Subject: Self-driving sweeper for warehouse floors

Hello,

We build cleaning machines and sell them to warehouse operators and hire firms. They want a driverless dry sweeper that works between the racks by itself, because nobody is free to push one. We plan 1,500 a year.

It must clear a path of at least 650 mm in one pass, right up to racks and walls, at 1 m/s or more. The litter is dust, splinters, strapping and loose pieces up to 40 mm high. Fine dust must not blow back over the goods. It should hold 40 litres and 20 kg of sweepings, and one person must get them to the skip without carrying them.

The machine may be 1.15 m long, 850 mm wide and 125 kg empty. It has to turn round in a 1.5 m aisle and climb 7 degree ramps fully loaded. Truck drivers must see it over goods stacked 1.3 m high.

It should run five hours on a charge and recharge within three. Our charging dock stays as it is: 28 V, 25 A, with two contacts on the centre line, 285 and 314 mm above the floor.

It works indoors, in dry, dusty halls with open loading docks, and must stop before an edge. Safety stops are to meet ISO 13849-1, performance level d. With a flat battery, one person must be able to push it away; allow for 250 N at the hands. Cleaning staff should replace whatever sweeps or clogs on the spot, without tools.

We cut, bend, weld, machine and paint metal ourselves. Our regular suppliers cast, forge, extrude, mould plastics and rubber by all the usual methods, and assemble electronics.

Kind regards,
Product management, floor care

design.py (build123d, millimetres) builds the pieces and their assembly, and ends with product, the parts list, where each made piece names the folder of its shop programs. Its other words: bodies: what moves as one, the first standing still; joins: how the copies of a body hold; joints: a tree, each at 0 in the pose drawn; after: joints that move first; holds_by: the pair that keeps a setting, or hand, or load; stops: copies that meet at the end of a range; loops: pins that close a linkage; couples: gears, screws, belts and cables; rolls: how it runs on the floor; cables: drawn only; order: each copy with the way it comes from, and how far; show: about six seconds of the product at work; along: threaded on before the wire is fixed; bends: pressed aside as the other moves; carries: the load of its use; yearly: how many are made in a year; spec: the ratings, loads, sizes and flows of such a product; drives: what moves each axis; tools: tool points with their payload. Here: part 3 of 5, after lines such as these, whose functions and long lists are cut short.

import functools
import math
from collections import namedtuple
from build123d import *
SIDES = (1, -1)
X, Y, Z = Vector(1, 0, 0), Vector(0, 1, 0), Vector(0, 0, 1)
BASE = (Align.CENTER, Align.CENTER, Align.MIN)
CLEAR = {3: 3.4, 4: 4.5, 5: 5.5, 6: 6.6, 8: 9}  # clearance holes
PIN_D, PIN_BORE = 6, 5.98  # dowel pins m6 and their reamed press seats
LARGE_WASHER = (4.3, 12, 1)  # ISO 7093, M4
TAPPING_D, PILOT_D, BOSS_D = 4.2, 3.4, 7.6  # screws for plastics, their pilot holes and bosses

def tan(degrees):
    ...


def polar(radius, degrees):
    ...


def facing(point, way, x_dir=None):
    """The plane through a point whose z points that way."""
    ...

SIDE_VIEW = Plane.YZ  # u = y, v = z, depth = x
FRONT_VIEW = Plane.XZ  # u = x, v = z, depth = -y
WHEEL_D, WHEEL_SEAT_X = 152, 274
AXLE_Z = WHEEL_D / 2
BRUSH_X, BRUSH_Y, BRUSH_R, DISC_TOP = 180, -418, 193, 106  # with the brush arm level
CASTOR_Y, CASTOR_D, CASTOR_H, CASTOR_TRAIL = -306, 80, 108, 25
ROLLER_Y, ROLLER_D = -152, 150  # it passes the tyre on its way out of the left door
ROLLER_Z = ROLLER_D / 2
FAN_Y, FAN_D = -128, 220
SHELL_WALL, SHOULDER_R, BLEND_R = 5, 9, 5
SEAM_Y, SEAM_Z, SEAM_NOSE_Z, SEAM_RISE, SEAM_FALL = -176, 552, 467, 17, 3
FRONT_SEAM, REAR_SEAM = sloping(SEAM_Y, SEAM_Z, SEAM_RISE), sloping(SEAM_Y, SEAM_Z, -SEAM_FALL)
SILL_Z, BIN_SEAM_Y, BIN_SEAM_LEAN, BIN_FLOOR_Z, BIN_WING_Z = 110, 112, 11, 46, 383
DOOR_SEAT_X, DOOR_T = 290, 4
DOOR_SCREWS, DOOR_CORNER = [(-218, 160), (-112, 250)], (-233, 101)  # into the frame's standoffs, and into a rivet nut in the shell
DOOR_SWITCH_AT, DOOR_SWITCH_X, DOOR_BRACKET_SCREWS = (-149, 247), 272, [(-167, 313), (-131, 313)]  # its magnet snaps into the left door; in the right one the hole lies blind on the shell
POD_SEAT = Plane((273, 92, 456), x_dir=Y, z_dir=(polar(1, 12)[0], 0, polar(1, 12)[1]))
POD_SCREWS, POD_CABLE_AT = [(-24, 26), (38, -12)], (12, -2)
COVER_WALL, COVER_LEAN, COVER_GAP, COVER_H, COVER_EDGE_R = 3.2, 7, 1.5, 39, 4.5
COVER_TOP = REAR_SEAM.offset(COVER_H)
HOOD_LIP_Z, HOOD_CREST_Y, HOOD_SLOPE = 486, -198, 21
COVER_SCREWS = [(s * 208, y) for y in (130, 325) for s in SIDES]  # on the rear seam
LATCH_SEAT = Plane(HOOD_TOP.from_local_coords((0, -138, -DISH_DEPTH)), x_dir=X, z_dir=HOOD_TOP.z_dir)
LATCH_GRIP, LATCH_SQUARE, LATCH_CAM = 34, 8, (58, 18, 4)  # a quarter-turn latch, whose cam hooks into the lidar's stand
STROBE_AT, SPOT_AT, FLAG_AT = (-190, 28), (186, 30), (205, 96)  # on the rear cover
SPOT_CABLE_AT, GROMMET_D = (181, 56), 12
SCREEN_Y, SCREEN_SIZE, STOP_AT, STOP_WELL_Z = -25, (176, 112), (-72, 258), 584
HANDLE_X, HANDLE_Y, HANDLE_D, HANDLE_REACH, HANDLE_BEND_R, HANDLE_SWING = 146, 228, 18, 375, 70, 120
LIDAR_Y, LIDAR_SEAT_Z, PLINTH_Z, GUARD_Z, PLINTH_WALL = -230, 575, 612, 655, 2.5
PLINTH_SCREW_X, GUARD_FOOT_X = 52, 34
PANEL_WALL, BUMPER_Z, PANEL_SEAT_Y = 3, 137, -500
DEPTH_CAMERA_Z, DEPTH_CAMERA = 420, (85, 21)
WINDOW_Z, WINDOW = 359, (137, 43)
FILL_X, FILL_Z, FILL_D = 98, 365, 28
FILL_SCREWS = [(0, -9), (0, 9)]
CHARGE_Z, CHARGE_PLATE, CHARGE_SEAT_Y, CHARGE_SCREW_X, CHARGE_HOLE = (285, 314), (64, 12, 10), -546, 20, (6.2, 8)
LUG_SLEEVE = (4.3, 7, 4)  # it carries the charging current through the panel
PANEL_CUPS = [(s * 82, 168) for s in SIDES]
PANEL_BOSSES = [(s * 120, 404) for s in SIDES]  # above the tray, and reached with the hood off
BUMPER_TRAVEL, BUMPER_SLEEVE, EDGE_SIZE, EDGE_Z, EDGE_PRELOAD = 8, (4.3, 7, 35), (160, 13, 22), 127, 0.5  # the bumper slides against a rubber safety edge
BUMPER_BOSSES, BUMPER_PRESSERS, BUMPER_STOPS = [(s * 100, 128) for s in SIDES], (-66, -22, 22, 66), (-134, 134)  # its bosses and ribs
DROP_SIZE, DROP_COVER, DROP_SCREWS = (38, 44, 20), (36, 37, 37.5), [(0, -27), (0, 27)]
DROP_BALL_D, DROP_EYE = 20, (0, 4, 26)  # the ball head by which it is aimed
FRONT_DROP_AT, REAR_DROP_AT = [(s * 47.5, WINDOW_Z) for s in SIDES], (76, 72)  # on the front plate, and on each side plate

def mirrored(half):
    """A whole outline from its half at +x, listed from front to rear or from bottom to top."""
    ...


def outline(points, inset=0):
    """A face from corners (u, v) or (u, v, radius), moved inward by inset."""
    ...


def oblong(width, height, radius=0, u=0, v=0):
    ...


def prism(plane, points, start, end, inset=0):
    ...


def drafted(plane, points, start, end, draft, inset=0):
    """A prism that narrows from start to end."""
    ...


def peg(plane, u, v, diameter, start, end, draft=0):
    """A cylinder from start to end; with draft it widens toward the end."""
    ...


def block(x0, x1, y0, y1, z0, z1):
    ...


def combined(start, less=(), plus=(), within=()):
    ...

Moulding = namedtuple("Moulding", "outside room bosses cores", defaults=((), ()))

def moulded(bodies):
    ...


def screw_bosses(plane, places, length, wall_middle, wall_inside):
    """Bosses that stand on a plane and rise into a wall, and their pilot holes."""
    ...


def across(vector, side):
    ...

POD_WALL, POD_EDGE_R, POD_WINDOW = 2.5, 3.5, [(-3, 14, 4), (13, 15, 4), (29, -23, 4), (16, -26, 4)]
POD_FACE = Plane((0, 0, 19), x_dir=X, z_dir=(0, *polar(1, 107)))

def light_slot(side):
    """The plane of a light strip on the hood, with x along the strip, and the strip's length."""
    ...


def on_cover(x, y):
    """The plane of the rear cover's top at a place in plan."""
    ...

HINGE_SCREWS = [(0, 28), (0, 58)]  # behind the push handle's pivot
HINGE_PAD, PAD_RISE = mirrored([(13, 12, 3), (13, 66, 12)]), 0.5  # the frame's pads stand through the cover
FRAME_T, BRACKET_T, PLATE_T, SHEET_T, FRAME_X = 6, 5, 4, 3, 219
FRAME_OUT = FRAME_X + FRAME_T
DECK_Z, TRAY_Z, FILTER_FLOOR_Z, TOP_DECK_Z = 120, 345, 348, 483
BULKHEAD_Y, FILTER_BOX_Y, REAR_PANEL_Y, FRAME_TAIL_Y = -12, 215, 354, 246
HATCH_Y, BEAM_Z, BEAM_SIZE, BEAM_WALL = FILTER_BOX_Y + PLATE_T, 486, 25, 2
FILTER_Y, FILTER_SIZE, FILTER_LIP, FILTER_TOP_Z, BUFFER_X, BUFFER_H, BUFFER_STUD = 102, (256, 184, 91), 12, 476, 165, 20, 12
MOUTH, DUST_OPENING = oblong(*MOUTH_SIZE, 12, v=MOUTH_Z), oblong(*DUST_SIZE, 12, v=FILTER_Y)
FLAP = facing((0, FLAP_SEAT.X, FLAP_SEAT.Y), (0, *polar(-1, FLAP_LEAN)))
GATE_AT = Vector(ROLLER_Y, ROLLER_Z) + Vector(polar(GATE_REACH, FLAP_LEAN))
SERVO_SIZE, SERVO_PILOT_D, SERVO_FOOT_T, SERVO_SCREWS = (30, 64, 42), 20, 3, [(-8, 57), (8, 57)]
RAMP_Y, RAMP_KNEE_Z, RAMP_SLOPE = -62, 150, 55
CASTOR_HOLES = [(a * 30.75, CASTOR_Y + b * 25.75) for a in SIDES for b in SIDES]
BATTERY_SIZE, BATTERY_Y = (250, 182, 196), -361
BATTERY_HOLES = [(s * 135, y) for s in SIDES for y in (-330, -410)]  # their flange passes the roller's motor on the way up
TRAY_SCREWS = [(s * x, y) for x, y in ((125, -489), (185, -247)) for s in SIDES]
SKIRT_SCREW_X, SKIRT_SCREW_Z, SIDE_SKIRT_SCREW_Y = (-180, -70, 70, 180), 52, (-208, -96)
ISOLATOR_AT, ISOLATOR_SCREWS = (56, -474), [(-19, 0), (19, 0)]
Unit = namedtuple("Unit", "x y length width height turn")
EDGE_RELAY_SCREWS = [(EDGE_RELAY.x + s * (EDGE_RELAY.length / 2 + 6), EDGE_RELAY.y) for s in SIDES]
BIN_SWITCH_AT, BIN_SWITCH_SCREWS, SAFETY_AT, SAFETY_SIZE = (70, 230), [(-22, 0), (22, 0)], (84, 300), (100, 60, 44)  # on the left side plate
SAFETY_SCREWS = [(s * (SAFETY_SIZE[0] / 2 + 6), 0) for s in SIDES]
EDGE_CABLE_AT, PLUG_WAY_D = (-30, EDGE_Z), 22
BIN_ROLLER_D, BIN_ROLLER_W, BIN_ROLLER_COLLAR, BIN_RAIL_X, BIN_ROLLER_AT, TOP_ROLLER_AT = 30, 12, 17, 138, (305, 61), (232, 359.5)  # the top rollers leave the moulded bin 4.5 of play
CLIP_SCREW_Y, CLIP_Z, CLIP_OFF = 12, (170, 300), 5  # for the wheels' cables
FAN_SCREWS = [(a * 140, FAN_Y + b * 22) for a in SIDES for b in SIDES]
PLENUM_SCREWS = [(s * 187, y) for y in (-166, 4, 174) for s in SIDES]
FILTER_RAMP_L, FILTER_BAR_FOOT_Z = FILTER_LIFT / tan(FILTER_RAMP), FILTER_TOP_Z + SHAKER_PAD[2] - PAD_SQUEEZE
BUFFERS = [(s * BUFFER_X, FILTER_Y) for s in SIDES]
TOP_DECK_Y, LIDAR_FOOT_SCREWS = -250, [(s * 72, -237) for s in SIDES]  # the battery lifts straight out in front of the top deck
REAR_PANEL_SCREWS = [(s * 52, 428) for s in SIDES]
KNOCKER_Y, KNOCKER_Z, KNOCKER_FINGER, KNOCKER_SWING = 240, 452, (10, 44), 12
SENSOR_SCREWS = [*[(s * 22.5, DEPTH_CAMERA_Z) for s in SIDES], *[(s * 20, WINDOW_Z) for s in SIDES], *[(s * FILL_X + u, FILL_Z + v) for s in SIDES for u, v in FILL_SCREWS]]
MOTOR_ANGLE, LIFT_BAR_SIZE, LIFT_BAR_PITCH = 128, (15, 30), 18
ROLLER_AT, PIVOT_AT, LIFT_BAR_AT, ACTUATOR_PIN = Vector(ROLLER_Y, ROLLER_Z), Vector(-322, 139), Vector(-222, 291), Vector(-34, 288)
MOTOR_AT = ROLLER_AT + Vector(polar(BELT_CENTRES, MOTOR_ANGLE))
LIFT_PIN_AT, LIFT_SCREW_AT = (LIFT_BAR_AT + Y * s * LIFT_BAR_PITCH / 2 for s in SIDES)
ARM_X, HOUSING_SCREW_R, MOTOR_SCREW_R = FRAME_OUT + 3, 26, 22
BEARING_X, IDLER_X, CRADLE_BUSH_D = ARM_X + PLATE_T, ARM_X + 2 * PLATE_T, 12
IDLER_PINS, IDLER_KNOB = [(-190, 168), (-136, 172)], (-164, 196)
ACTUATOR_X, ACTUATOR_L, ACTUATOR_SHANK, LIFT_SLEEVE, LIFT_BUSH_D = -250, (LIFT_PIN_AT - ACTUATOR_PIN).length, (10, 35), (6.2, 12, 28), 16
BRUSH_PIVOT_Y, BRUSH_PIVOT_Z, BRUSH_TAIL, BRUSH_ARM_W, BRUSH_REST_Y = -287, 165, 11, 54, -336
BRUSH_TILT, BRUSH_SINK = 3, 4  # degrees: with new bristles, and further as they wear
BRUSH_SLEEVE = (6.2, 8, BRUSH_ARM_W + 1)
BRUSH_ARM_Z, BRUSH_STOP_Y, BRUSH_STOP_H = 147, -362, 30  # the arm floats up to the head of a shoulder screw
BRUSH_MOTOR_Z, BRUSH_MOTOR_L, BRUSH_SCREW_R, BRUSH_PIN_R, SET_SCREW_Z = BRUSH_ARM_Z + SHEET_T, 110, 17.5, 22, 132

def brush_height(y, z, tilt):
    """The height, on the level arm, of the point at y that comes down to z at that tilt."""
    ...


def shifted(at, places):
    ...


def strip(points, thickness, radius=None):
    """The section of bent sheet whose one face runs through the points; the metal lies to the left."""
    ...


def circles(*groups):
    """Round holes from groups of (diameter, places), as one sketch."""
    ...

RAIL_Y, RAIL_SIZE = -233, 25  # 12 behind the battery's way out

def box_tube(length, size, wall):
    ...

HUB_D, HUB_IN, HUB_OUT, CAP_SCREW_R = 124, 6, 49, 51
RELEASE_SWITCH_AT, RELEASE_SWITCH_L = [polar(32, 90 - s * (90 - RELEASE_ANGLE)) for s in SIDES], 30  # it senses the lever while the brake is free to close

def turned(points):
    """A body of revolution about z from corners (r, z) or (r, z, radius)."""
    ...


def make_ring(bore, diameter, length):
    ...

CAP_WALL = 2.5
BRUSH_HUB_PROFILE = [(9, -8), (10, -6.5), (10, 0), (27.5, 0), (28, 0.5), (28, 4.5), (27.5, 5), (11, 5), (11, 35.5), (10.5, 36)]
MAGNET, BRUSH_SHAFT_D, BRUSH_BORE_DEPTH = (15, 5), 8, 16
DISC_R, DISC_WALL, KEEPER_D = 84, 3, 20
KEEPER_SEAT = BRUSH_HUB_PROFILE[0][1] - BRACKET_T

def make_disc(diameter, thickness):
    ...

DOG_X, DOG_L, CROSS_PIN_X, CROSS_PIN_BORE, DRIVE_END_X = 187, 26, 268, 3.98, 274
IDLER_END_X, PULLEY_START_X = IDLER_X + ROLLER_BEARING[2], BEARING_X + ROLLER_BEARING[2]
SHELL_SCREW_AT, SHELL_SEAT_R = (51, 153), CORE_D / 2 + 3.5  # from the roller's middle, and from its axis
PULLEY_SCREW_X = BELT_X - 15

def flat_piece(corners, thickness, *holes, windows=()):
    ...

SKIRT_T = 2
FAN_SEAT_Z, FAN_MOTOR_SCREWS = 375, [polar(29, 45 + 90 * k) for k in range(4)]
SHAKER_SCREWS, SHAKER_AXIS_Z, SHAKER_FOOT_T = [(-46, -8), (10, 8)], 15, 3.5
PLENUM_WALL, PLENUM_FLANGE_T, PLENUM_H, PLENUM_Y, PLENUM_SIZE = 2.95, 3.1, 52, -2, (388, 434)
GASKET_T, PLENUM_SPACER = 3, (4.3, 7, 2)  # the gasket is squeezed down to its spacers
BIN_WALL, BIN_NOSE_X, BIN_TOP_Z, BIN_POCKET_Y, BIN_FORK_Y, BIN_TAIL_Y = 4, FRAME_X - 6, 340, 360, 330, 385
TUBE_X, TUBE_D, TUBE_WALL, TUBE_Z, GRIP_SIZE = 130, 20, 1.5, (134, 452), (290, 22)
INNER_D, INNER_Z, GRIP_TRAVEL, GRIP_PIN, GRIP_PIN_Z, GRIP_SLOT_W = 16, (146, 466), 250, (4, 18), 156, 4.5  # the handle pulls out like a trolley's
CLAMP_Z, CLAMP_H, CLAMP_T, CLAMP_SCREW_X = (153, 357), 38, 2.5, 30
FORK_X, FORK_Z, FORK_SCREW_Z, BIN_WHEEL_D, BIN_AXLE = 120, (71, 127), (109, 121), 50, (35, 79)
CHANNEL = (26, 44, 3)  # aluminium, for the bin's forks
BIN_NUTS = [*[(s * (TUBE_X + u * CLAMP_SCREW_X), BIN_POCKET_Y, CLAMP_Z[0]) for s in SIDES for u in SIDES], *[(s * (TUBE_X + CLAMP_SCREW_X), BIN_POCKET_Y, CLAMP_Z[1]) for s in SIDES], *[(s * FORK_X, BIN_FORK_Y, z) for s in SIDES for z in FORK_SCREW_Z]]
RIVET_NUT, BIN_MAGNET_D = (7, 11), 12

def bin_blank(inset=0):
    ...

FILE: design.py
def make_bin():
    with BuildPart() as tub:
        add(bin_blank())
        add(bin_blank(BIN_WALL), mode=Mode.SUBTRACT)
        add([prism(Plane.XY, DUST_OPENING, BIN_TOP_Z - 8, BIN_TOP_Z + 1), prism(FRONT_VIEW, MOUTH, -8, 1), *[peg(facing(p, Y), 0, 0, RIVET_NUT[0], 1, -8) for p in BIN_NUTS]], mode=Mode.SUBTRACT)
        add(peg(SIDE_VIEW, *BIN_SWITCH_AT, BIN_MAGNET_D, BIN_NOSE_X + 1, BIN_NOSE_X - 8), mode=Mode.SUBTRACT)
    return tub.part


def saddle(feet):
    """A saddle over a handle tube, along z, that lies on y = 0."""
    half, reach = TUBE_D / 2 + CLAMP_T, CLAMP_SCREW_X + 10
    foot = lambda s: [(s * reach, CLAMP_T), (s * (half + 4), CLAMP_T)] if s in feet else [(s * (half + 3), 6)]
    with BuildPart() as clamp:
        with BuildSketch():
            add(strip([*foot(1), (half - 1, TUBE_D + CLAMP_T), (1 - half, TUBE_D + CLAMP_T), *foot(-1)[::-1]], CLAMP_T))
        extrude(amount=CLAMP_H / 2, both=True)
        with Locations(*[facing((s * CLAMP_SCREW_X, CLAMP_T, 0), Y) for s in feet]):
            Hole(CLEAR[5] / 2, CLAMP_T + 1)
    return clamp.part


def make_lower_saddle():
    return saddle(SIDES)


def make_upper_saddle():
    return saddle([1])


def make_bin_tube():
    """The slot, which faces the bin, ends the inner tube's travel."""
    with BuildPart() as tube:
        add(make_ring(TUBE_D - 2 * TUBE_WALL, TUBE_D, TUBE_Z[1] - TUBE_Z[0]))
        with BuildSketch(FRONT_VIEW), Locations((0, GRIP_PIN_Z - TUBE_Z[0] + GRIP_TRAVEL / 2)):
            SlotOverall(GRIP_TRAVEL + GRIP_PIN[0], GRIP_SLOT_W, 90)
        extrude(amount=TUBE_D, mode=Mode.SUBTRACT)
    return tube.part


def make_inner_tube():
    with BuildPart() as tube:
        add(make_ring(INNER_D - 2 * TUBE_WALL, INNER_D, INNER_Z[1] - INNER_Z[0]))
        with Locations(facing((0, 0, GRIP_PIN_Z - INNER_Z[0]), Y)):
            Hole(CROSS_PIN_BORE / 2)
    return tube.part


def make_tube_collar():
    """It sits on the outer tube's end, and its lip rubs on the inner one."""
    return turned([(TUBE_D / 2 - 0.3, -8), (TUBE_D / 2 + 2, -8), (TUBE_D / 2 + 2, 8, 2), (INNER_D / 2 - 0.3, 8), (INNER_D / 2 - 0.3, 0), (TUBE_D / 2 - 0.3, 0)])


def make_bin_magnet():
    r = BIN_MAGNET_D / 2
    return turned([(0, -9), (r - 0.5, -9), (r + 0.5, -BIN_WALL), (r, -BIN_WALL), (r, 0), (r + 3, 0), (r + 1, 1.5), (0, 1.5)])


def make_bin_grip():
    return box_tube(*GRIP_SIZE, TUBE_WALL)


GRIP_SLEEVE_T = 1.8


def make_grip_sleeve():
    """Its bore is 3 % under the grip, which stretches it."""
    return box_tube(90, GRIP_SIZE[1] + 2 * GRIP_SLEEVE_T - 0.6, GRIP_SLEEVE_T)


def make_grip_plug():
    size = GRIP_SIZE[1]
    return combined(prism(Plane.XY, oblong(size, size, 3), 0, 3), plus=[prism(Plane.XY, oblong(size - 3, size - 3, 1.5), -10, 0, -0.03)])


def make_tube_plug():
    bore = TUBE_D / 2 - TUBE_WALL
    return turned([(0, -7), (bore - 0.6, -7), (bore + 0.03, -6), (bore + 0.03, 0), (TUBE_D / 2, 0), (TUBE_D / 2, 1.5, 1), (0, 1.5)])


def make_bin_fork():
    """Along y, with its back on z = 0."""
    width, height, wall = CHANNEL
    with BuildPart() as fork:
        add(block(-width / 2, width / 2, *FORK_Z, 0, height))
        add(block(wall - width / 2, width / 2 - wall, *FORK_Z, wall, height), mode=Mode.SUBTRACT)
        with Locations(*[(0, y, wall) for y in FORK_SCREW_Z]):
            Hole(CLEAR[5] / 2)
        with Locations(facing((0, *BIN_AXLE[::-1]), X)):
            Hole(PIN_BORE / 2)
    return fork.part


BUCKLE_X, BUCKLE_Z, BUCKLE_TRAVEL, BUCKLE_SCREW_V = 86, 350, 46, (10, 32)


def make_buckle_base():
    """Bought slide buckle: y runs up the rear panel, z stands off it."""
    with BuildPart() as base:
        add([block(-7, 7, 0, 42, 0, 9), block(-10, 10, 0, 42, 6, 9)])
        with Locations(*[(0, v, 0) for v in BUCKLE_SCREW_V]):
            Cylinder(4 / 2, 7, align=BASE, mode=Mode.SUBTRACT)
    return base.part

def make_buckle_slider():
    with BuildPart() as slider:
        add(prism(SIDE_VIEW, [(-52, 7), (-40, 3.5), (46, 3.5), (46, 14, 3), (-4, 14), (-8, 12), (-12, 14), (-38, 14, 4), (-52, 20, 2)], -15, 15))  # its ramp presses the bin home
        add([block(-7.2, 7.2, -BUCKLE_TRAVEL, 42, 0, 9.2), block(-10.2, 10.2, -BUCKLE_TRAVEL, 42, 5.8, 9.2)], mode=Mode.SUBTRACT)
    return slider.part


# ---- rear panel, push handle and fittings
REAR_POD_Z, REAR_POD_SCREWS = 380, [(s * 50, 14) for s in SIDES]
FINGER_ROOM, FINGER_Z = (66, 40), (465, 511)  # behind the bin's grip: half width and depth, bottom and top


def make_rear_panel():
    edge = [(102, BIN_TOP_Z + 4, 4), (102, BIN_WING_Z + 4, 3), (172, BIN_WING_Z + 4, 3), (155.5, 497.5, 20), (FINGER_ROOM[0], 497.5, 2), (FINGER_ROOM[0], FINGER_Z[0], 2)]
    holes = [*[(x, REAR_POD_Z + v) for x, v in REAR_POD_SCREWS], *[(s * BUCKLE_X, BUCKLE_Z + v) for s in SIDES for v in BUCKLE_SCREW_V]]
    return flat_piece(mirrored(edge), SHEET_T, (CLEAR[4], holes), (CLEAR[5], REAR_PANEL_SCREWS), (GROMMET_D, [(0, REAR_POD_Z)]), windows=[oblong(76, 13, 2, v=KNOCKER_Z + 2)])


def make_grip_recess():
    half, depth = FINGER_ROOM[0] + SHEET_T, FINGER_ROOM[1] + SHEET_T
    with BuildPart() as recess:
        with BuildSketch():
            add(strip([(-half, 0), (-half, -depth), (half, -depth), (half, 0)], SHEET_T))
        extrude(amount=FINGER_Z[1] - FINGER_Z[0])
    return recess.part


REAR_POD_H, REAR_POD_WINDOW = 24, oblong(88, 22, 10, v=-6)


@functools.cache
def rear_pod_bodies():
    form = lambda inset: drafted(Plane.XY, mirrored([(56, -32, 14), (68, 31, 10)]), -2 - inset, REAR_POD_H - inset, 10, inset - (2 + inset) * tan(10))
    bosses, cores = screw_bosses(Plane.XY, REAR_POD_SCREWS, 30, form(POD_WALL / 2), form(POD_WALL + 0.2))
    rim = drafted(Plane.XY, REAR_POD_WINDOW, REAR_POD_H - 1, REAR_POD_H + 2, 30, -4.5)
    return Moulding(combined(form(0), plus=[rim], less=[drafted(Plane.XY, REAR_POD_WINDOW, 30, 15, 1, -0.3)]), combined(form(POD_WALL), plus=[block(-120, 120, -100, 100, -40, 0)]), bosses, cores)


def make_rear_pod():
    return moulded(rear_pod_bodies())


def make_rear_sensor():
    return combined(prism(Plane.XY, REAR_POD_WINDOW, 8, REAR_POD_H - 1), plus=[prism(Plane.XY, REAR_POD_WINDOW, 8, REAR_POD_H - POD_WALL, -2.5)])


def make_left_side_sensor():
    under_face = lambda depth: prism(POD_FACE, oblong(200, 200), -depth, 60)
    return combined(combined(prism(Plane.XY, POD_WINDOW, 2, 40, 0.1), less=[under_face(0.8)]), plus=[combined(prism(Plane.XY, POD_WINDOW, 2, 40, -2), less=[under_face(POD_WALL)])])


def make_right_side_sensor():
    with BuildPart() as sensor:
        add(mirror(make_left_side_sensor(), Plane.YZ, mode=Mode.PRIVATE))
    return sensor.part


HINGE_H, HINGE_FOOT_T, HANDLE_START, HANDLE_SCREW_AT, POST_X = 30, 12, 24, 50, 133
HANDLE_PIVOT = on_cover(0, HANDLE_Y).from_local_coords((0, 0, PAD_RISE + HINGE_H))


def make_handle_post():
    """It carries the push handle's hinge up from the beam, so that the cover bears no load."""
    front, rear = (tuple(on_cover(0, HANDLE_Y).from_local_coords((0, v, PAD_RISE - FRAME_T)))[1:] for v in (16, 52))
    top = BEAM_Z + BEAM_SIZE
    return flat_piece([(FRAME_TAIL_Y - BEAM_SIZE + 4, top), (FRAME_TAIL_Y, top), (FRAME_TAIL_Y, BEAM_Z + 4), (FRAME_TAIL_Y + 12, BEAM_Z + 4, 6), (rear[0], top + 12, 20), rear, front], FRAME_T)


def make_handle_pad():
    return flat_piece(HINGE_PAD, FRAME_T, (6, HINGE_SCREWS))


def make_hinge_base():
    """Bought locking hinge, on its foot; the arm lies against a ledge at either end of its swing."""
    def ledge(along, degrees, side):
        return tuple(Vector(0, HINGE_H) + Vector(polar(along, degrees)) + Vector(polar(HANDLE_D / 2, degrees + side * 90)))[:2]
    folded, raised = 180 + SEAM_FALL, 180 + SEAM_FALL - HANDLE_SWING
    with BuildPart() as base:
        add(flat_piece(mirrored([(14, -22, 2), (14, 67, 13)]), HINGE_FOOT_T, (CLEAR[6], HINGE_SCREWS)))
        add(prism(SIDE_VIEW, [(-20, 1), (20, 1), (20, HINGE_H + 12, 3), ledge(20, raised, -1), ledge(0, raised, -1), ledge(0, folded, 1), ledge(20, folded, 1)], -14, 14))
        add([peg(SIDE_VIEW, 0, HINGE_H, 32, s * 7.2, s * 14) for s in SIDES])
        add(peg(SIDE_VIEW, 0, HINGE_H, 30.4, -7.2, 7.2), mode=Mode.SUBTRACT)
        add([peg(SIDE_VIEW, 0, HINGE_H, 10, -14, 14), *[peg(SIDE_VIEW, 0, HINGE_H, 18, s * 14, s * 16) for s in SIDES]])
    return base.part


def make_hinge_arm():
    """About its pivot, with a spigot for the tube toward -y."""
    with BuildPart() as arm:
        add([peg(SIDE_VIEW, 0, 0, 30, -7, 7), block(-7, 7, -HANDLE_START, 0, -HANDLE_D / 2, HANDLE_D / 2), peg(FRONT_VIEW, 0, 0, HANDLE_D - 2 * TUBE_WALL - 0.3, HANDLE_START, 70)])
        add([peg(SIDE_VIEW, 0, 0, 10.1, -8, 8), peg(SIDE_VIEW, -HANDLE_SCREW_AT, 0, CLEAR[5], -8, 8)], mode=Mode.SUBTRACT)
    return arm.part


def make_push_handle():
    with BuildPart() as handle:
        with BuildLine():
            path = FilletPolyline((HANDLE_X, -HANDLE_START), (HANDLE_X, -HANDLE_REACH), (-HANDLE_X, -HANDLE_REACH), (-HANDLE_X, -HANDLE_START), radius=HANDLE_BEND_R)
        with BuildSketch(facing((HANDLE_X, -HANDLE_START, 0), -Y)):
            Circle(HANDLE_D / 2)
            Circle(HANDLE_D / 2 - TUBE_WALL, mode=Mode.SUBTRACT)
        sweep(path=path)
        with Locations(facing((0, -HANDLE_SCREW_AT, 0), X)):
            Hole(CLEAR[5] / 2)
    return handle.part


LIDAR_SCREWS = [(a * 24, LIDAR_Y + b * 18) for a in SIDES for b in SIDES]
STAND_Y, STAND_X, STAND_FOOT = -270, 60, (82, -254, -224)  # its web; the foot's half width, front and rear


def make_lidar_stand():
    """The hood's latch hooks under the upper edge of the slot in its web."""
    half, front, rear = STAND_FOOT
    cam = LATCH_SEAT.from_local_coords((0, 0, -LATCH_GRIP))
    keeper_z = cam.Z + (STAND_Y + PLATE_T - cam.Y) * tan(HOOD_SLOPE)
    with BuildPart() as stand:
        with BuildSketch(SIDE_VIEW):
            add(strip([(LIDAR_Y + 32, LIDAR_SEAT_Z), (STAND_Y, LIDAR_SEAT_Z), (STAND_Y, TOP_DECK_Z), (rear, TOP_DECK_Z)], PLATE_T))
        extrude(amount=STAND_X, both=True)
        add(prism(Plane.XY, mirrored([(half, front, 4), (half, rear, 4)]), TOP_DECK_Z, TOP_DECK_Z + PLATE_T))
        add(prism(FRONT_VIEW, oblong(80, 10, 2, v=keeper_z - 5), 1 - STAND_Y, -STAND_Y - PLATE_T - 1), mode=Mode.SUBTRACT)
        with BuildSketch(Plane.XY.offset(TOP_DECK_Z)):
            add(circles((CLEAR[4], LIDAR_FOOT_SCREWS), (8, LIDAR_SCREWS[1::2])))  # the larger ones pass the lidar's front screws and their driver
        extrude(amount=PLATE_T, mode=Mode.SUBTRACT)
        with BuildSketch(Plane.XY.offset(LIDAR_SEAT_Z)):
            add(circles((CLEAR[3], LIDAR_SCREWS), (4, [(s * PLINTH_SCREW_X, LIDAR_Y) for s in SIDES]), (PLUG_WAY_D, [(0, LIDAR_Y)])))
        extrude(amount=-PLATE_T, mode=Mode.SUBTRACT)
    return stand.part


def make_lidar():
    with BuildPart() as lidar:
        add([prism(Plane.XY, oblong(60, 60, 6), 0, 30), turned([(0, 30), (24, 30), (24, 39), (22.5, 39), (22.5, 60.5, 21), (0, 60.5)])])
        with Locations(*[(x, y - LIDAR_Y) for x, y in LIDAR_SCREWS]):
            Cylinder(3 / 2, 7, align=BASE, mode=Mode.SUBTRACT)
    return lidar.part


def sensor(body, screws, *more):
    """A bought sensor or lamp whose back lies on z = 0, with M3 holes in it."""
    return combined(body, plus=more, less=[peg(Plane.XY, u, v, 3, 0, 7) for u, v in screws])


def make_depth_camera():
    case = combined(prism(Plane.XY, oblong(*DEPTH_CAMERA, 10.4), 0, 34), less=[peg(Plane.XY, u, 0, d, 33, 35) for u, d in ((-30, 9), (-13, 11), (6, 7), (30, 9))])
    return sensor(case, [(x, 0) for x, _ in SENSOR_SCREWS[:2]])


def make_camera_case():
    return sensor(prism(Plane.XY, oblong(56, WINDOW[1] + 1, 3), 0, 20), [(x, 0) for x, _ in SENSOR_SCREWS[2:4]])


def make_camera_glass():
    return combined(drafted(Plane.XY, oblong(51, 34, 2, v=2), 20, 38, 2), less=[peg(Plane.XY, 0, 4, 16, 37, 39)])


def make_fill_light():
    return sensor(turned([(0, 0), (FILL_D / 2, 0), (FILL_D / 2, 20, 2), (0, 21)]), FILL_SCREWS)


def make_charge_plate():
    length, width, thickness = CHARGE_PLATE
    with BuildPart() as plate:
        with BuildSketch():
            SlotOverall(length, width)
        extrude(amount=thickness)
        with Locations(*[facing((s * CHARGE_SCREW_X, 0, 0), -Z) for s in SIDES]):
            Hole(4 / 2, CHARGE_HOLE[0])
            Hole(3.3 / 2, CHARGE_HOLE[1])
    return plate.part


def make_cable_lug():
    return combined(flat_piece([(-4.5, -4.5, 4), (14, -3, 1), (14, 3, 1), (-4.5, 4.5, 4)], 1, (4.3, [(0, 0)])), plus=[peg(Plane.XY, 10, 0, 6, 0.5, 10)])


def make_led_bar():
    with BuildPart() as bar:
        add(block(-98, 98, -10, 10, -1, 0))
        with GridLocations(16, 1, 12, 1):
            Box(3.5, 2.8, 1.2, align=BASE)
    return bar.part


def make_latch_housing():
    return turned([(6.1, -22), (19, -22), (19, 0), (31, 0), (29, 2.5), (20, 3), (20, 1.5), (6.1, 1.5)])


def make_latch_knob():
    end = -LATCH_GRIP - LATCH_CAM[2] + 0.3
    with BuildPart() as knob:
        add(turned([(0, -LATCH_GRIP), (8, -LATCH_GRIP), (8, -22.1), (6, -22.1), (6, 1.5), (18, 1.5), (17, 5, 1), (0, 5)]))
        add(prism(Plane.XY, oblong(LATCH_SQUARE, LATCH_SQUARE), end, -LATCH_GRIP))
        add(peg(Plane.XY, 0, 0, 5, end, end + 12), mode=Mode.SUBTRACT)
        with BuildSketch(Plane.XZ):  # the bail, by which it is turned and the hood is lifted
            add(outline(mirrored([(13, 4), (12, 14, 4)])))
            add(outline(mirrored([(11, 4), (10, 12, 2)])), mode=Mode.SUBTRACT)
        extrude(amount=1.2, both=True)
    return knob.part


def make_latch_cam():
    """Its bevels lead it in under the keeper."""
    reach, width, thickness = LATCH_CAM
    with BuildPart() as cam:
        add(flat_piece(mirrored([(width / 2, -width / 2, 8), (width / 2, reach, 4)]), thickness, windows=[oblong(LATCH_SQUARE + 0.1, LATCH_SQUARE + 0.1)]))
        add([prism(FRONT_VIEW, [(s * width / 4, thickness), (s * width / 2, thickness / 2), (s * width / 2, thickness)], -width, -reach - 1) for s in SIDES], mode=Mode.SUBTRACT)
    return cam.part


def make_strobe_base():
    with BuildPart() as base:
        Cylinder(35, 24, align=BASE)
        with PolarLocations(35, 28):
            Box(7, 3.5, 15, align=BASE, mode=Mode.SUBTRACT)
        with Locations((0, -20), (0, 20)):
            Cylinder(4 / 2, 10, align=BASE, mode=Mode.SUBTRACT)
    return base.part


def make_strobe_lens():
    return turned([(32, 0), (35, 0), (35, 14, 5), (25, 23, 8), (0, 24), (0, 21), (24, 20, 6), (32, 13, 3)])


SPOT_PIVOT_H, SPOT_LUG_W, SPOT_BRACKET_T, SPOT_CENTRE = 30, 40, 2, (-22, 22)


def make_spot_bracket():
    half = SPOT_LUG_W / 2 + SPOT_BRACKET_T
    with BuildPart() as bracket:
        with BuildSketch(FRONT_VIEW):
            add(strip([(-half, SPOT_PIVOT_H + 9), (-half, 0), (half, 0), (half, SPOT_PIVOT_H + 9)], SPOT_BRACKET_T))
        extrude(amount=11, both=True)
        Hole(CLEAR[6] / 2)
        with Locations(facing((0, 0, SPOT_PIVOT_H), X)):
            Hole(CLEAR[5] / 2)
    return bracket.part


def make_spot_case():
    """About its pivot; it shines toward -y."""
    face = facing((0, SPOT_CENTRE[0], SPOT_CENTRE[1]), -Y)
    with BuildPart() as case:
        with BuildSketch(face.offset(-8)):
            Ellipse(49, 32.5)
        extrude(amount=26)
        with BuildSketch(face.offset(10)):
            SlotOverall(80, 44)
        extrude(amount=8, mode=Mode.SUBTRACT)
        add([prism(SIDE_VIEW, [(-15, 14), (6 - abs(x) / 4, 14), (6 - abs(x) / 4, 46 - x * x / 80, 4), (-15, 52 - x * x / 80)], x - 1.5, x + 1.5) for x in range(-30, 31, 10)])
        add(prism(SIDE_VIEW, [(-15, -5), (8, -8, 7), (8, 13), (-15, 13)], -SPOT_LUG_W / 2, SPOT_LUG_W / 2))
        with Locations(*[facing((s * SPOT_LUG_W / 2, 0, 0), X * s) for s in SIDES]):
            Hole(5 / 2, 10)
    return case.part


def make_spot_lens():
    with BuildPart() as lens:
        with BuildSketch():
            SlotOverall(80, 44)
        extrude(amount=3)
        add([Pos(s * 17, 0, 0) * turned([(0, 3), (16, 3), (11, 7, 12), (0, 7.5)]) for s in SIDES])
    return lens.part


FLAG_TOP, POLE_D, FLAG_WASHER = 1510, 5, (8.4, 30, 1.5)


def make_flag_pole():
    """About its seat on the cover, from which it stands plumb."""
    top = FLAG_TOP - COVER_TOP.from_local_coords(FLAG_AT).Z
    plumb = Rot(SEAM_FALL, 0, 0) * turned([(0, 3), (6, 3), (6, 22), (POLE_D / 2, 26), (POLE_D / 2, top - 30), (15, top - 30, 12), (15, top, 12), (0, top)])
    return combined(plumb, plus=[peg(Plane.XY, 0, 0, 8, -16, 0), peg(Plane.XY, 0, 0, 28, 0, 2), prism(Plane.XY, hexagon(16), 0, 6)])


def make_flag():
    with BuildPart() as flag:
        add(make_ring(POLE_D, POLE_D + 3, 155))
        add(prism(SIDE_VIEW, [(3.2, 0), (200, 0), (200, 155), (3.2, 155)], -0.5, 0.5))
    return flag.part


def make_screen():
    return combined(prism(Plane.XY, oblong(*SCREEN_SIZE, 4), -22, 0, 0.5), plus=[prism(Plane.XY, oblong(*SCREEN_SIZE, 4), 0, 2, -7)])


STOP_TRAVEL = 5


def make_stop_body():
    return turned([(0, -14), (11, -14), (11, 0), (14.75, 0), (14.75, 11, 1), (9.2, 11), (9.2, 5), (0, 5)])


def make_stop_head():
    return turned([(0, 5 + STOP_TRAVEL), (9, 5 + STOP_TRAVEL), (9, 20), (20, 20, 1.5), (20, 39, 9), (0, 39)])


def make_stop_contacts():
    return combined(block(-10, 10, -19, 19, -47, -14), plus=[peg(Plane.XY, 0, 0, 26, -20, -11)], less=[peg(Plane.XY, 0, 0, 22, -14, -10)])


def make_button():
    return turned([(0, -28), (9, -28), (9, -14), (11, -14), (11, 0), (14, 0), (12.5, 2), (9.5, 2), (9.5, 1.2), (0, 1.2)])


# ---- supply and electronics
TRAY_TOP = TRAY_Z + PLATE_T
COMPUTER, WHEEL_DRIVE, ROLLER_DRIVE = Unit(-92, -424, 110, 96, 45, 0), Unit(112, -335, 136, 70, 26, 0), Unit(-16, -335, 70, 60, 26, 0)
CONTACTORS = [Unit(x, -330, 44, 40, 55, 90) for x in (-142, -92)]
CHARGE_DIODE, MAIN_FUSE, PRECHARGE = (Unit(x, -283, 64, 22, 26, 0) for x in (-112, -20, 76))
UNITS = (COMPUTER, WHEEL_DRIVE, ROLLER_DRIVE, *CONTACTORS, CHARGE_DIODE, MAIN_FUSE, PRECHARGE)
UNIT_SCREWS = [tuple(Vector(u.x, u.y) + Vector(polar(s * (u.length / 2 + 6), u.turn)))[:2] for u in UNITS for s in SIDES]
BOARD_AT, BOARD_SIZE, BOARD_T, STANDOFF_H = (72, -428), (170, 100), 2, 8
BOARD_HOLES = [(a * (BOARD_SIZE[0] / 2 - 5), b * (BOARD_SIZE[1] / 2 - 5)) for a in SIDES for b in SIDES]
BOARD_SCREWS = [(BOARD_AT[0] + u, BOARD_AT[1] + v) for u, v in BOARD_HOLES]
BATTERY_WAYS, BRUSH_WAYS, CHARGE_WAYS, TERMINAL_Z = [(-184, -352), (-184, -380)], [(s * 174, -418) for s in SIDES], [(-s * 163, -452) for s in SIDES], 170
PLUS_TERMINAL, SENSOR_WAY, ROLLER_CABLE_WAY, ISOLATOR_SIZE = (66, 230), (186, -388), (-184, -322), (50, 34, 45)
TRAY_CABLE_HOLES = [*BATTERY_WAYS, *BRUSH_WAYS, *CHARGE_WAYS, SENSOR_WAY, ROLLER_CABLE_WAY]
PLUGS = {**{name: (-66 + 24 * k, 38) for k, name in enumerate(("drive supply", "fan", "shaker", "lift", "right brush", "left brush"))}, "flap": (69, 38),
         **{name: (u, -38) for name, u in (("logic supply", -69), ("computer", -55), ("safety", -38), ("fill lights", -23), ("LED bars", -12), ("strobe", -1), ("spotlight", 10), ("console", 22), ("wheel logic", 39), ("sensors", 56), ("dock", 67))}}


def make_tray():
    return flat_piece(mirrored([(150, -495, 8), (186, -440, 20), (204, -380, 20), (204, RAIL_Y, 6), (168, RAIL_Y, 6), (150, -267, 10)]), PLATE_T, (CLEAR[4], TRAY_SCREWS), (4, UNIT_SCREWS), (3, BOARD_SCREWS), (GROMMET_D, TRAY_CABLE_HOLES))


def make_grommet(sheet, bore):
    r = GROMMET_D / 2
    return turned([(bore / 2, -1.5), (r, -1.5), (r + 0.7, 0), (r, 0), (r, sheet), (r + 2, sheet), (r + 2, sheet + 1.5), (bore / 2, sheet + 1.5)])


def make_cable_clip():
    with BuildPart() as clip:
        add([flat_piece(oblong(16, 10, 1, CLIP_SCREW_Y - 2), 2, (CLEAR[4], [(CLIP_SCREW_Y, 0)])), peg(FRONT_VIEW, 0, CLIP_OFF, 9.8, -5, 5)])
        add(peg(FRONT_VIEW, 0, CLIP_OFF, 7, -6, 6), mode=Mode.SUBTRACT)
    return clip.part


def on_tray(unit):
    return Pos(unit.x, unit.y, TRAY_TOP) * Rot(0, 0, unit.turn)


def make_unit(unit, fins=0):
    """A bought box on a base flange with two screw holes."""
    with BuildPart() as case:
        add(flat_piece(oblong(unit.length + 22, min(unit.width, 40), 3), 2, (CLEAR[4], [(s * (unit.length / 2 + 6), 0) for s in SIDES])))
        add(prism(Plane.XY, oblong(unit.length, unit.width, 4), 0, unit.height))
        if fins:
            with Locations((0, 0, unit.height)), GridLocations(7, 1, fins, 1):
                Box(3.5, unit.width * 0.5, 12, mode=Mode.SUBTRACT)
    return case.part


def make_battery():
    """Its terminals lie under rubber boots, and it is lifted by the strap on its top."""
    length, width, height = BATTERY_SIZE
    with BuildPart() as battery:
        add(flat_piece(oblong(length + 40, 100, 4, v=-9), 3, (CLEAR[6], [(x, y - BATTERY_Y) for x, y in BATTERY_HOLES])))
        add(prism(Plane.XY, oblong(length, width, 6), 0, height))
        add([peg(SIDE_VIEW, BATTERY_WAYS[1][1] - BATTERY_Y, TERMINAL_Z, 24, -length / 2, -length / 2 - 10), peg(FRONT_VIEW, PLUS_TERMINAL[0], PLUS_TERMINAL[1] - DECK_Z, 24, width / 2, width / 2 + 4)])
        with BuildSketch(FRONT_VIEW):
            add(strip([(-100, height), (-75, height), (-50, height + 16), (50, height + 16), (75, height), (100, height)], 2, 10))
        extrude(amount=15, both=True)
    return battery.part


def make_isolator():
    """It stands on the deck, and its key is turned from under the nose."""
    length, width, height = ISOLATOR_SIZE
    return combined(prism(Plane.XY, oblong(length, width, 5), 0, height), less=[peg(Plane.XY, 0, 0, 10.1, 0, 8), peg(Plane.XY, 0, 0, 14.1, 7.9, 12), *[peg(Plane.XY, u, v, 4, 0, 8) for u, v in ISOLATOR_SCREWS]])


def make_isolator_key():
    """Its bayonet is drawn as a collar."""
    return combined(turned([(0, -12), (9.5, -12), (9.5, -FRAME_T), (5, -FRAME_T), (5, 8), (7, 8), (7, 11.9), (0, 11.9)]), plus=[prism(Plane.XY, oblong(18, 6, 2), -22, -12)])


def make_drop_sensor():
    """Its base, with the socket in which the head is aimed and locked."""
    width, length, height = DROP_SIZE
    with BuildPart() as base:
        add(flat_piece(oblong(14, length + 20, 5), 2, (CLEAR[4], DROP_SCREWS)))
        add([prism(Plane.XY, oblong(width, length, 3), 0, height), peg(Plane.XY, *DROP_EYE[:2], DROP_BALL_D + 5, height, DROP_EYE[2] + 2)])
        with Locations(DROP_EYE):
            Sphere(DROP_BALL_D / 2, mode=Mode.SUBTRACT)
    return base.part


def make_drop_head():
    """It looks along z."""
    radius = DROP_BALL_D / 2
    with BuildPart() as head:
        Sphere(radius)
        with Locations((0, 0, radius - 1)):
            Cylinder(radius, 2, align=BASE, mode=Mode.SUBTRACT)
    return head.part


def make_drop_cover():
    """Black to the eye, and clear to the sensor's infrared."""
    width, length, top = DROP_COVER
    return combined(prism(Plane.XY, oblong(width, length, 2), DROP_SIZE[2], top), less=[prism(Plane.XY, oblong(width, length, 2), DROP_SIZE[2], top - 1, 1)])


def make_safety_edge():
    length, height, depth = EDGE_SIZE
    return combined(prism(SIDE_VIEW, mirrored([(height / 2, 0), (height / 2, depth, 3)]), -length / 2, length / 2))  # its chamber and contact strip are not drawn


def make_bin_switch():
    return combined(flat_piece(oblong(56, 24, 4), 2, (CLEAR[4], BIN_SWITCH_SCREWS)), plus=[prism(Plane.XY, oblong(32, 24, 3), 0, 14), peg(Plane.XY, 0, 0, 18, 0, -FRAME_T)])


def make_door_switch_bracket():
    """It holds the door's switch outside the idler arm's sweep, and above the roller's way out."""
    y, z = DOOR_SWITCH_AT
    with BuildPart() as bracket:
        with BuildSketch(FRONT_VIEW.offset(-y)):
            add(strip([(FRAME_OUT, 322), (FRAME_OUT, 296), (DOOR_SWITCH_X, 296), (DOOR_SWITCH_X, z - 14)], PLATE_T))
        extrude(amount=28, both=True)
        with Locations(*[facing((FRAME_OUT + PLATE_T, *place), X) for place in DOOR_BRACKET_SCREWS]):
            Hole(CLEAR[4] / 2, PLATE_T + 1)
        with Locations(*[facing((DOOR_SWITCH_X + PLATE_T, y + u, z), X) for u, _ in BIN_SWITCH_SCREWS]):
            Hole(4 / 2, PLATE_T + 1)
        with Locations(facing((DOOR_SWITCH_X + PLATE_T, y, z), X)):
            Hole(20 / 2, PLATE_T + 1)
    return bracket.part


def make_control_board():
    return flat_piece(oblong(*BOARD_SIZE), BOARD_T, (3.2, BOARD_HOLES))


# ---- standard parts
def hexagon(flats):
    return [polar(flats / math.sqrt(3), 60 * k) for k in range(6)]


HEX_FLATS, KEY_FLATS = {3: 5.5, 4: 7, 5: 8, 6: 10, 8: 13, 16: 24}, {3: 2, 4: 2.5, 5: 3, 6: 4, 8: 5}


@functools.cache
def make_button_screw(d, length):
    with BuildPart() as screw:
        add(turned([(0, -length), (d / 2 - 0.4, -length), (d / 2, 0.4 - length), (d / 2, 0), (0.95 * d, 0), (0.95 * d, 0.15 * d), (0.7 * d, 0.42 * d), (0.38 * d, 0.55 * d), (0, 0.55 * d)]))
        add(prism(Plane.XY, hexagon(KEY_FLATS[d]), 0.2 * d, d), mode=Mode.SUBTRACT)
    return screw.part


@functools.cache
def make_cap_screw(d, length, shoulder=(0, 0)):
    neck_d, neck_l = shoulder
    head = {4: 7, 5: 8.5, 6: 10, 8: 13, 10: 16}[neck_d or d] / 2
    neck = [(d / 2, -neck_l), (neck_d / 2, -neck_l), (neck_d / 2, 0)] if neck_d else [(d / 2, 0)]
    with BuildPart() as screw:
        add(turned([(0, -length - neck_l), (d / 2, -length - neck_l), *neck, (head, 0), (head, 0.9 * d), (head - 0.1 * d, d), (0, d)]))
        add(prism(Plane.XY, hexagon(KEY_FLATS[d] + 0.5), 0.45 * d, d), mode=Mode.SUBTRACT)
    return screw.part


@functools.cache
def make_tapping_screw(length):
    with BuildPart() as screw:
        add(turned([(0, -length), (0.4, -length), (TAPPING_D / 2, 3.4 - length), (TAPPING_D / 2, 0), (4, 0), (4, 2), (2.6, 3.5), (0, 3.5)]))
        add([block(-2, 2, -0.4, 0.4, 1.8, 4), block(-0.4, 0.4, -2, 2, 1.8, 4)], mode=Mode.SUBTRACT)
    return screw.part


def make_set_screw(d, length):
    return combined(peg(Plane.XY, 0, 0, d, 0, -length), less=[prism(Plane.XY, hexagon(d / 2), -d / 2, 0)])


def make_nut(d, height, flats=None):
    return combined(prism(Plane.XY, hexagon(flats or HEX_FLATS[d]), 0, height), less=[peg(Plane.XY, 0, 0, d, 0, height)])


def make_standoff(d, length, stud, depth):
    return combined(prism(Plane.XY, hexagon(HEX_FLATS[d]), 0, length), plus=[peg(Plane.XY, 0, 0, d, 0, -stud)], less=[peg(Plane.XY, 0, 0, d, length, length - depth)])


def make_pivot_bush():
    seat = (CRADLE_BUSH_D + 0.05) / 2
    return turned([(5.03, -0.8), (9, -0.8), (9, 0), (seat, 0), (seat, 6.8), (5.03, 6.8)])


NUT_HEIGHT = {("ISO4035", 8): 4, ("ISO4032", 6): 5.2, ("ISO4032", 8): 6.8, ("ISO4032", 16): 14.8, ("ISO10511", 4): 5, ("ISO10511", 5): 6.2, ("ISO10511", 6): 7, ("ISO10511", 8): 9.2}


def make_standard(name):
    kind, size = name.split()
    d, *more = [float(n) for n in size.lstrip("M").split("x")]
    if (kind, d) in NUT_HEIGHT:
        return make_nut(d, NUT_HEIGHT[kind, d])
    if kind == "ISO7089":
        return make_ring(d + 0.5, 2 * d, d / 5)
    return {"ISO7380": make_button_screw, "ISO4762": make_cap_screw, "ISO4026": make_set_screw, "ISO2338": make_disc, "MAGNET": make_disc, "TAPPING": lambda d, length: make_tapping_screw(length)}[kind](d, *more)


# ---- where things stand
def at(point, way, x_dir=None):
    return facing(point, way, x_dir).location


def heads(plane, places, height):
    """Screws that are driven down into a plane."""
    return [Location(plane) * Pos(u, v, height) for u, v in places]


def heads_under(plane, places, height):
    """Screws and nuts that are fitted from behind a plane."""
    return [place * Rot(180, 0, 0) for place in heads(plane, places, height)]


def on_each(seats, places):
    return [seat * place for seat in seats for place in places]


def ring_of(radius, count, start=0):
    return [polar(radius, start + 360 * k / count) for k in range(count)]


def along_x(x, point, side, x_dir=None):
    return at((x, point.X, point.Y), X * side, x_dir)


FLAT = Plane.XY
WHEELS = [at((s * WHEEL_SEAT_X, 0, AXLE_Z), X * s, Y * s) for s in SIDES]
BRUSHES = [Pos(s * BRUSH_X, BRUSH_PIVOT_Y, BRUSH_PIVOT_Z) * Rot(BRUSH_TILT, 0, 0) * Pos(0, BRUSH_Y - BRUSH_PIVOT_Y, -BRUSH_PIVOT_Z) for s in SIDES]
UP_BRUSH = Z.rotate(Axis.X, BRUSH_TILT)
HOUSING_X = (IDLER_X, -BEARING_X)
HOUSINGS = [along_x(x, ROLLER_AT, s) for x, s in zip(HOUSING_X, SIDES)]
HALF_SHELLS = [along_x(0, ROLLER_AT, 1, Y * s) for s in SIDES]  # the upper and the lower
SHELL_SCREWS = [(s * x, ROLLER_Y) for s in SIDES for x in SHELL_SCREW_AT]
PIVOTS = [along_x(s * FRAME_OUT, PIVOT_AT, s) for s in SIDES]
BELT_WAY = Vector(0, *polar(1, MOTOR_ANGLE))
ROLLER_MOTOR, MOTOR_PULLEY = along_x(-ARM_X, MOTOR_AT, 1, BELT_WAY), along_x(0, MOTOR_AT, -1, BELT_WAY)
LIFT_WAY = Vector(0, *tuple(LIFT_PIN_AT - ACTUATOR_PIN)[:2]).normalized()
ACTUATOR, LIFT_PIN = at((ACTUATOR_X, ACTUATOR_PIN.X, ACTUATOR_PIN.Y), LIFT_WAY), along_x(-BEARING_X, LIFT_PIN_AT, -1)
SKIRTS = [FLAP.location, at((0, RAMP_Y, SKIRT_SCREW_Z), -Y)]
SIDE_SKIRT_SEATS = [at((x + s * SKIRT_T, y, SKIRT_SCREW_Z), X * s) for x, s in zip(HOUSING_X, SIDES) for y in SIDE_SKIRT_SCREW_Y]
BIN_ROLLERS = [*[at((s * (BIN_RAIL_X + FRAME_T), *BIN_ROLLER_AT), X * s) for s in SIDES], *[at((s * FRAME_X, *TOP_ROLLER_AT), -X * s) for s in SIDES]]
BIN_SWITCH, SAFETY, ISOLATOR = at((FRAME_OUT, *BIN_SWITCH_AT), X), at((FRAME_OUT, *SAFETY_AT), X), Pos(*ISOLATOR_AT, DECK_Z)
DOOR_SWITCH = at((DOOR_SWITCH_X, *DOOR_SWITCH_AT), -X)
CLIPS = [at((s * FRAME_OUT, 0, z), X * s) for s in SIDES for z in CLIP_Z]
PANEL_SEAT, REAR_PANEL = FRONT_VIEW.offset(-PANEL_SEAT_Y), facing((0, REAR_PANEL_Y + SHEET_T, 0), Y, -X)
CHARGE_SEAT, LUGS = FRONT_VIEW.offset(-CHARGE_SEAT_Y), [(-CHARGE_SCREW_X, z) for z in CHARGE_Z]
PODS = [POD_SEAT.location, at(across(POD_SEAT.origin, -1), across(POD_SEAT.z_dir, -1), -Y)]
REAR_POD = REAR_PANEL.location * Pos(0, REAR_POD_Z)
BUCKLES = [REAR_PANEL.location * Pos(-s * BUCKLE_X, BUCKLE_Z) for s in SIDES]
FORKS = [at((s * FORK_X, BIN_FORK_Y, 0), Y, -X) for s in SIDES]
HINGES = [on_cover(s * HANDLE_X, HANDLE_Y).offset(PAD_RISE).location for s in SIDES]
STROBE, SPOT, SPOT_WAY, FLAG = heads(COVER_TOP, (STROBE_AT, SPOT_AT, SPOT_CABLE_AT, FLAG_AT), 0)
LATCH, STOP = LATCH_SEAT.location, Pos(*STOP_AT, STOP_WELL_Z)
SERVO, GATE_PIVOT = along_x(FRAME_OUT, GATE_AT, 1), along_x(-FRAME_X, GATE_AT, -1)
RELEASE_SWITCHES = [wheel * Pos(*place) for wheel, place in zip(WHEELS, RELEASE_SWITCH_AT)]
DROPS = [*heads(PANEL_SEAT, FRONT_DROP_AT, 0), *[at((s * FRAME_OUT, *REAR_DROP_AT), X * s, -Z * s) for s in SIDES]]
DROP_EYES = [(seat * Pos(DROP_EYE)).position for seat in DROPS]
LIGHT_STRIPS = [light_slot(s)[0].location for s in SIDES]
FILTER_BAR_Z, PLENUM_Z, BOARD_Z = TOP_DECK_Z + BUFFER_H, TOP_DECK_Z + PLENUM_SPACER[2], TRAY_TOP + STANDOFF_H
TUBE_Y, GRIP_Z = BIN_POCKET_Y + TUBE_D / 2, INNER_Z[1] + GRIP_SIZE[1] / 2
BIN_WHEEL_AT = Vector(BIN_FORK_Y + BIN_AXLE[0], BIN_AXLE[1])

PIVOT_HALF, REST_SCREW_L, KEEPER_FLOOR_Z = BRUSH_SLEEVE[2] / 2 + SHEET_T, 30, DISC_TOP + KEEPER_SEAT - DISC_WALL
REST_TIP_Z, SHAKER_Z = brush_height(BRUSH_REST_Y - 3, DECK_Z, BRUSH_TILT + BRUSH_SINK), FILTER_BAR_FOOT_Z + BRACKET_T

# Each machine screw that has no lock nut has a nylon locking patch; the axle, cradle, actuator and brush rest nuts are set with threadlocker.
STANDARD = {
    "Skirt screw": ("ISO7380 M4x10", on_each(SKIRTS, heads(FLAT, [(x, 0) for x in SKIRT_SCREW_X], SKIRT_T + PLATE_T))),
    "Side skirt screw": ("ISO7380 M4x8", on_each(SIDE_SKIRT_SEATS, [Pos(0, 0, LARGE_WASHER[2])])),
    "Servo screw": ("ISO7380 M4x8", on_each([SERVO], heads(FLAT, SERVO_SCREWS, SERVO_FOOT_T))),
    "Clip screw": ("ISO7380 M4x6", on_each(CLIPS, [Pos(CLIP_SCREW_Y, 0, 2)])),
    "Castor screw": ("ISO7380 M6x12", heads_under(FLAT, CASTOR_HOLES, CASTOR_H - 2.5)),
    "Axle nut": ("ISO4032 M16x1.5", on_each(WHEELS, heads_under(FLAT, [(0, 0)], -BRACKET_T))),
    "Release switch nut": ("ISO4035 M8x1", on_each(RELEASE_SWITCHES, heads_under(FLAT, [(0, 0)], -BRACKET_T))),
    "Hub cap screw": ("ISO7380 M4x8", on_each(WHEELS, heads(FLAT, ring_of(CAP_SCREW_R, 3, 90), HUB_OUT + CAP_WALL))),
    "Brush motor screw": ("ISO7380 M4x10", on_each(BRUSHES, heads_under(FLAT, ring_of(BRUSH_SCREW_R, 4, 45), BRUSH_ARM_Z))),
    "Brush pivot screw": ("ISO4762 M6x70", [at((s * (BRUSH_X - PIVOT_HALF), BRUSH_PIVOT_Y, BRUSH_PIVOT_Z), -X * s) for s in SIDES]),
    "Brush pivot nut": ("ISO10511 M6", [at((s * (BRUSH_X + PIVOT_HALF), BRUSH_PIVOT_Y, BRUSH_PIVOT_Z), X * s) for s in SIDES]),
    "Brush rest screw": (f"ISO4762 M6x{REST_SCREW_L}", on_each(BRUSHES, [Pos(0, BRUSH_REST_Y - BRUSH_Y, REST_TIP_Z + REST_SCREW_L)])),
    "Brush rest nut": ("ISO4032 M6", on_each(BRUSHES, [Pos(0, BRUSH_REST_Y - BRUSH_Y, BRUSH_MOTOR_Z)])),
    "Hub set screw": ("ISO4026 M6x8", on_each(BRUSHES, [at((BRUSH_SHAFT_D / 2 - 0.5 + 8, 0, SET_SCREW_Z), X)])),
    "Drive pin": ("ISO2338 6x10", on_each(BRUSHES, heads(FLAT, ring_of(BRUSH_PIN_R, 2, 90), DISC_TOP - 5))),
    "Brush magnet": ("MAGNET 15x5", on_each(BRUSHES, [Pos(0, 0, DISC_TOP + BRUSH_HUB_PROFILE[0][1])])),
    "Keeper screw": ("ISO7380 M4x8", on_each(BRUSHES, heads_under(FLAT, [(0, 0)], KEEPER_FLOOR_Z - LARGE_WASHER[2]))),
    "Cradle washer": ("ISO7089 M10", PIVOTS),
    "Cradle nut": ("ISO4032 M8", on_each(PIVOTS, heads_under(FLAT, [(0, 0)], -FRAME_T))),
    "Lift bar screw": ("ISO7380 M6x16", [along_x(s * BEARING_X, point, s) for s, point in ((1, LIFT_PIN_AT), (1, LIFT_SCREW_AT), (-1, LIFT_SCREW_AT))]),
    "Lift pin screw": ("ISO4762 M6x45", [LIFT_PIN * Pos(0, 0, LIFT_SLEEVE[2] + 1.6)]),
    "Idler pin": ("ISO2338 6x10", [at((ARM_X, *pin), X) for pin in IDLER_PINS]),
    "Housing screw": ("ISO7380 M4x10", on_each(HOUSINGS, heads(FLAT, ring_of(HOUSING_SCREW_R, 3), 6))),
    "Roller motor screw": ("ISO7380 M4x10", on_each([ROLLER_MOTOR], heads_under(FLAT, ring_of(MOTOR_SCREW_R, 4, 45), -PLATE_T))),
    "Bristle screw": ("ISO4762 M5x65", heads_under(FLAT, SHELL_SCREWS, ROLLER_Z - SHELL_SEAT_R)),
    "Bristle nut": ("ISO10511 M5", heads(FLAT, SHELL_SCREWS, ROLLER_Z + SHELL_SEAT_R)),
    "Pulley set screw": ("ISO4026 M4x6", [MOTOR_PULLEY * at((3.5 + 6, 0, PULLEY_SCREW_X), X)]),
    "Pulley pin": ("ISO2338 4x32", [along_x(0, ROLLER_AT, -1) * at((0, -16, CROSS_PIN_X), Y)]),
    "Idler screw": ("ISO7380 M6x12", [along_x(IDLER_END_X + 1.6, ROLLER_AT, 1)]),
    "Actuator nut": ("ISO4032 M8", [along_x(-FRAME_X, ACTUATOR_PIN, 1)]),
    "Fan motor screw": ("ISO7380 M4x10", heads_under(FLAT, [(x, FAN_Y + y) for x, y in FAN_MOTOR_SCREWS], FAN_SEAT_Z - PLATE_T)),
    "Fan bracket screw": ("ISO7380 M4x8", heads(FLAT, FAN_SCREWS, TOP_DECK_Z)),
    "Filter bar nut": ("ISO10511 M4", heads(FLAT, BUFFERS, FILTER_BAR_Z + BRACKET_T)),
    "Shaker screw": ("ISO7380 M4x8", heads(FLAT, [(x, FILTER_Y + y) for x, y in SHAKER_SCREWS], SHAKER_Z + SHAKER_FOOT_T)),
    "Plenum screw": ("ISO7380 M4x10", heads(FLAT, PLENUM_SCREWS, PLENUM_Z + PLENUM_FLANGE_T)),
    "Battery screw": ("ISO7380 M6x10", heads(FLAT, BATTERY_HOLES, DECK_Z + 3)),
    "Deck unit screw": ("ISO7380 M4x12", heads_under(FLAT, shifted(ISOLATOR_AT, ISOLATOR_SCREWS), DECK_Z - FRAME_T)),
    "Edge relay screw": ("ISO7380 M4x8", heads(FLAT, EDGE_RELAY_SCREWS, DECK_Z + 2)),
    "Drop sensor screw": ("ISO7380 M4x6", on_each(DROPS, heads(FLAT, DROP_SCREWS, 2))),
    "Side unit screw": ("ISO7380 M4x8", on_each([BIN_SWITCH], heads(FLAT, BIN_SWITCH_SCREWS, 2)) + on_each([SAFETY], heads(FLAT, SAFETY_SCREWS, 2))),
    "Door switch screw": ("ISO7380 M4x8", [at((FRAME_OUT + PLATE_T, y, z), X) for y, z in DOOR_BRACKET_SCREWS] + on_each([DOOR_SWITCH], heads(FLAT, BIN_SWITCH_SCREWS, 2))),
    "Tray screw": ("ISO7380 M4x8", heads(FLAT, TRAY_SCREWS, TRAY_TOP)),
    "Unit screw": ("ISO7380 M4x6", heads(FLAT, UNIT_SCREWS, TRAY_TOP + 2)),
    "Board screw": ("ISO7380 M3x6", heads(FLAT, BOARD_SCREWS, BOARD_Z + BOARD_T)),
    "Sensor screw": ("ISO7380 M3x10", heads_under(PANEL_SEAT, SENSOR_SCREWS, -PLATE_T)),
    "Charge plate screw": ("ISO7380 M4x8", heads_under(CHARGE_SEAT, [(CHARGE_SCREW_X, z) for z in CHARGE_Z], -PANEL_WALL)),
    "Lug screw": ("ISO7380 M4x10", heads_under(CHARGE_SEAT, LUGS, -LUG_SLEEVE[2] - 1)),
    "Panel screw": ("ISO7380 M4x8", heads(PANEL_SEAT, PANEL_CUPS, PANEL_WALL)),
    "Panel boss screw": ("TAPPING 4.2x13", heads_under(PANEL_SEAT, PANEL_BOSSES, -PLATE_T)),
    "Bumper screw": ("TAPPING 4.2x50", heads_under(PANEL_SEAT, BUMPER_BOSSES, -PLATE_T - LARGE_WASHER[2])),
    "Lidar screw": ("ISO7380 M3x10", heads_under(FLAT, LIDAR_SCREWS, LIDAR_SEAT_Z - PLATE_T)),
    "Lidar stand screw": ("ISO7380 M4x8", heads(FLAT, LIDAR_FOOT_SCREWS, TOP_DECK_Z + PLATE_T)),
    "Guard screw": ("ISO7380 M3x8", heads_under(FLAT, [(s * (GUARD_FOOT_X - 1), LIDAR_Y) for s in SIDES], PLINTH_Z - PLINTH_WALL)),
    "Plinth screw": ("ISO7380 M4x8", heads(FLAT, [(s * PLINTH_SCREW_X, LIDAR_Y) for s in SIDES], LIDAR_SEAT_Z + PLINTH_WALL)),
    "Latch screw": ("ISO7380 M5x12", on_each([LATCH], heads_under(FLAT, [(0, 0)], -LATCH_GRIP - LATCH_CAM[2]))),
    "Pod screw": ("TAPPING 4.2x16", [pod * place for pod, s in zip(PODS, SIDES) for place in heads_under(FLAT, [(s * u, v) for u, v in POD_SCREWS], -SHELL_WALL)]),
    "Door screw": ("ISO7380 M5x16", [at((-DOOR_SEAT_X - DOOR_T, y, z), -X) for y, z in (*DOOR_SCREWS, DOOR_CORNER)]),  # the left door has knobs
    "Cover screw": ("ISO7380 M5x16", heads(REAR_SEAM, COVER_SCREWS, COVER_WALL)),
    "Hinge screw": ("ISO7380 M6x20", on_each(HINGES, heads(FLAT, HINGE_SCREWS, HINGE_FOOT_T))),
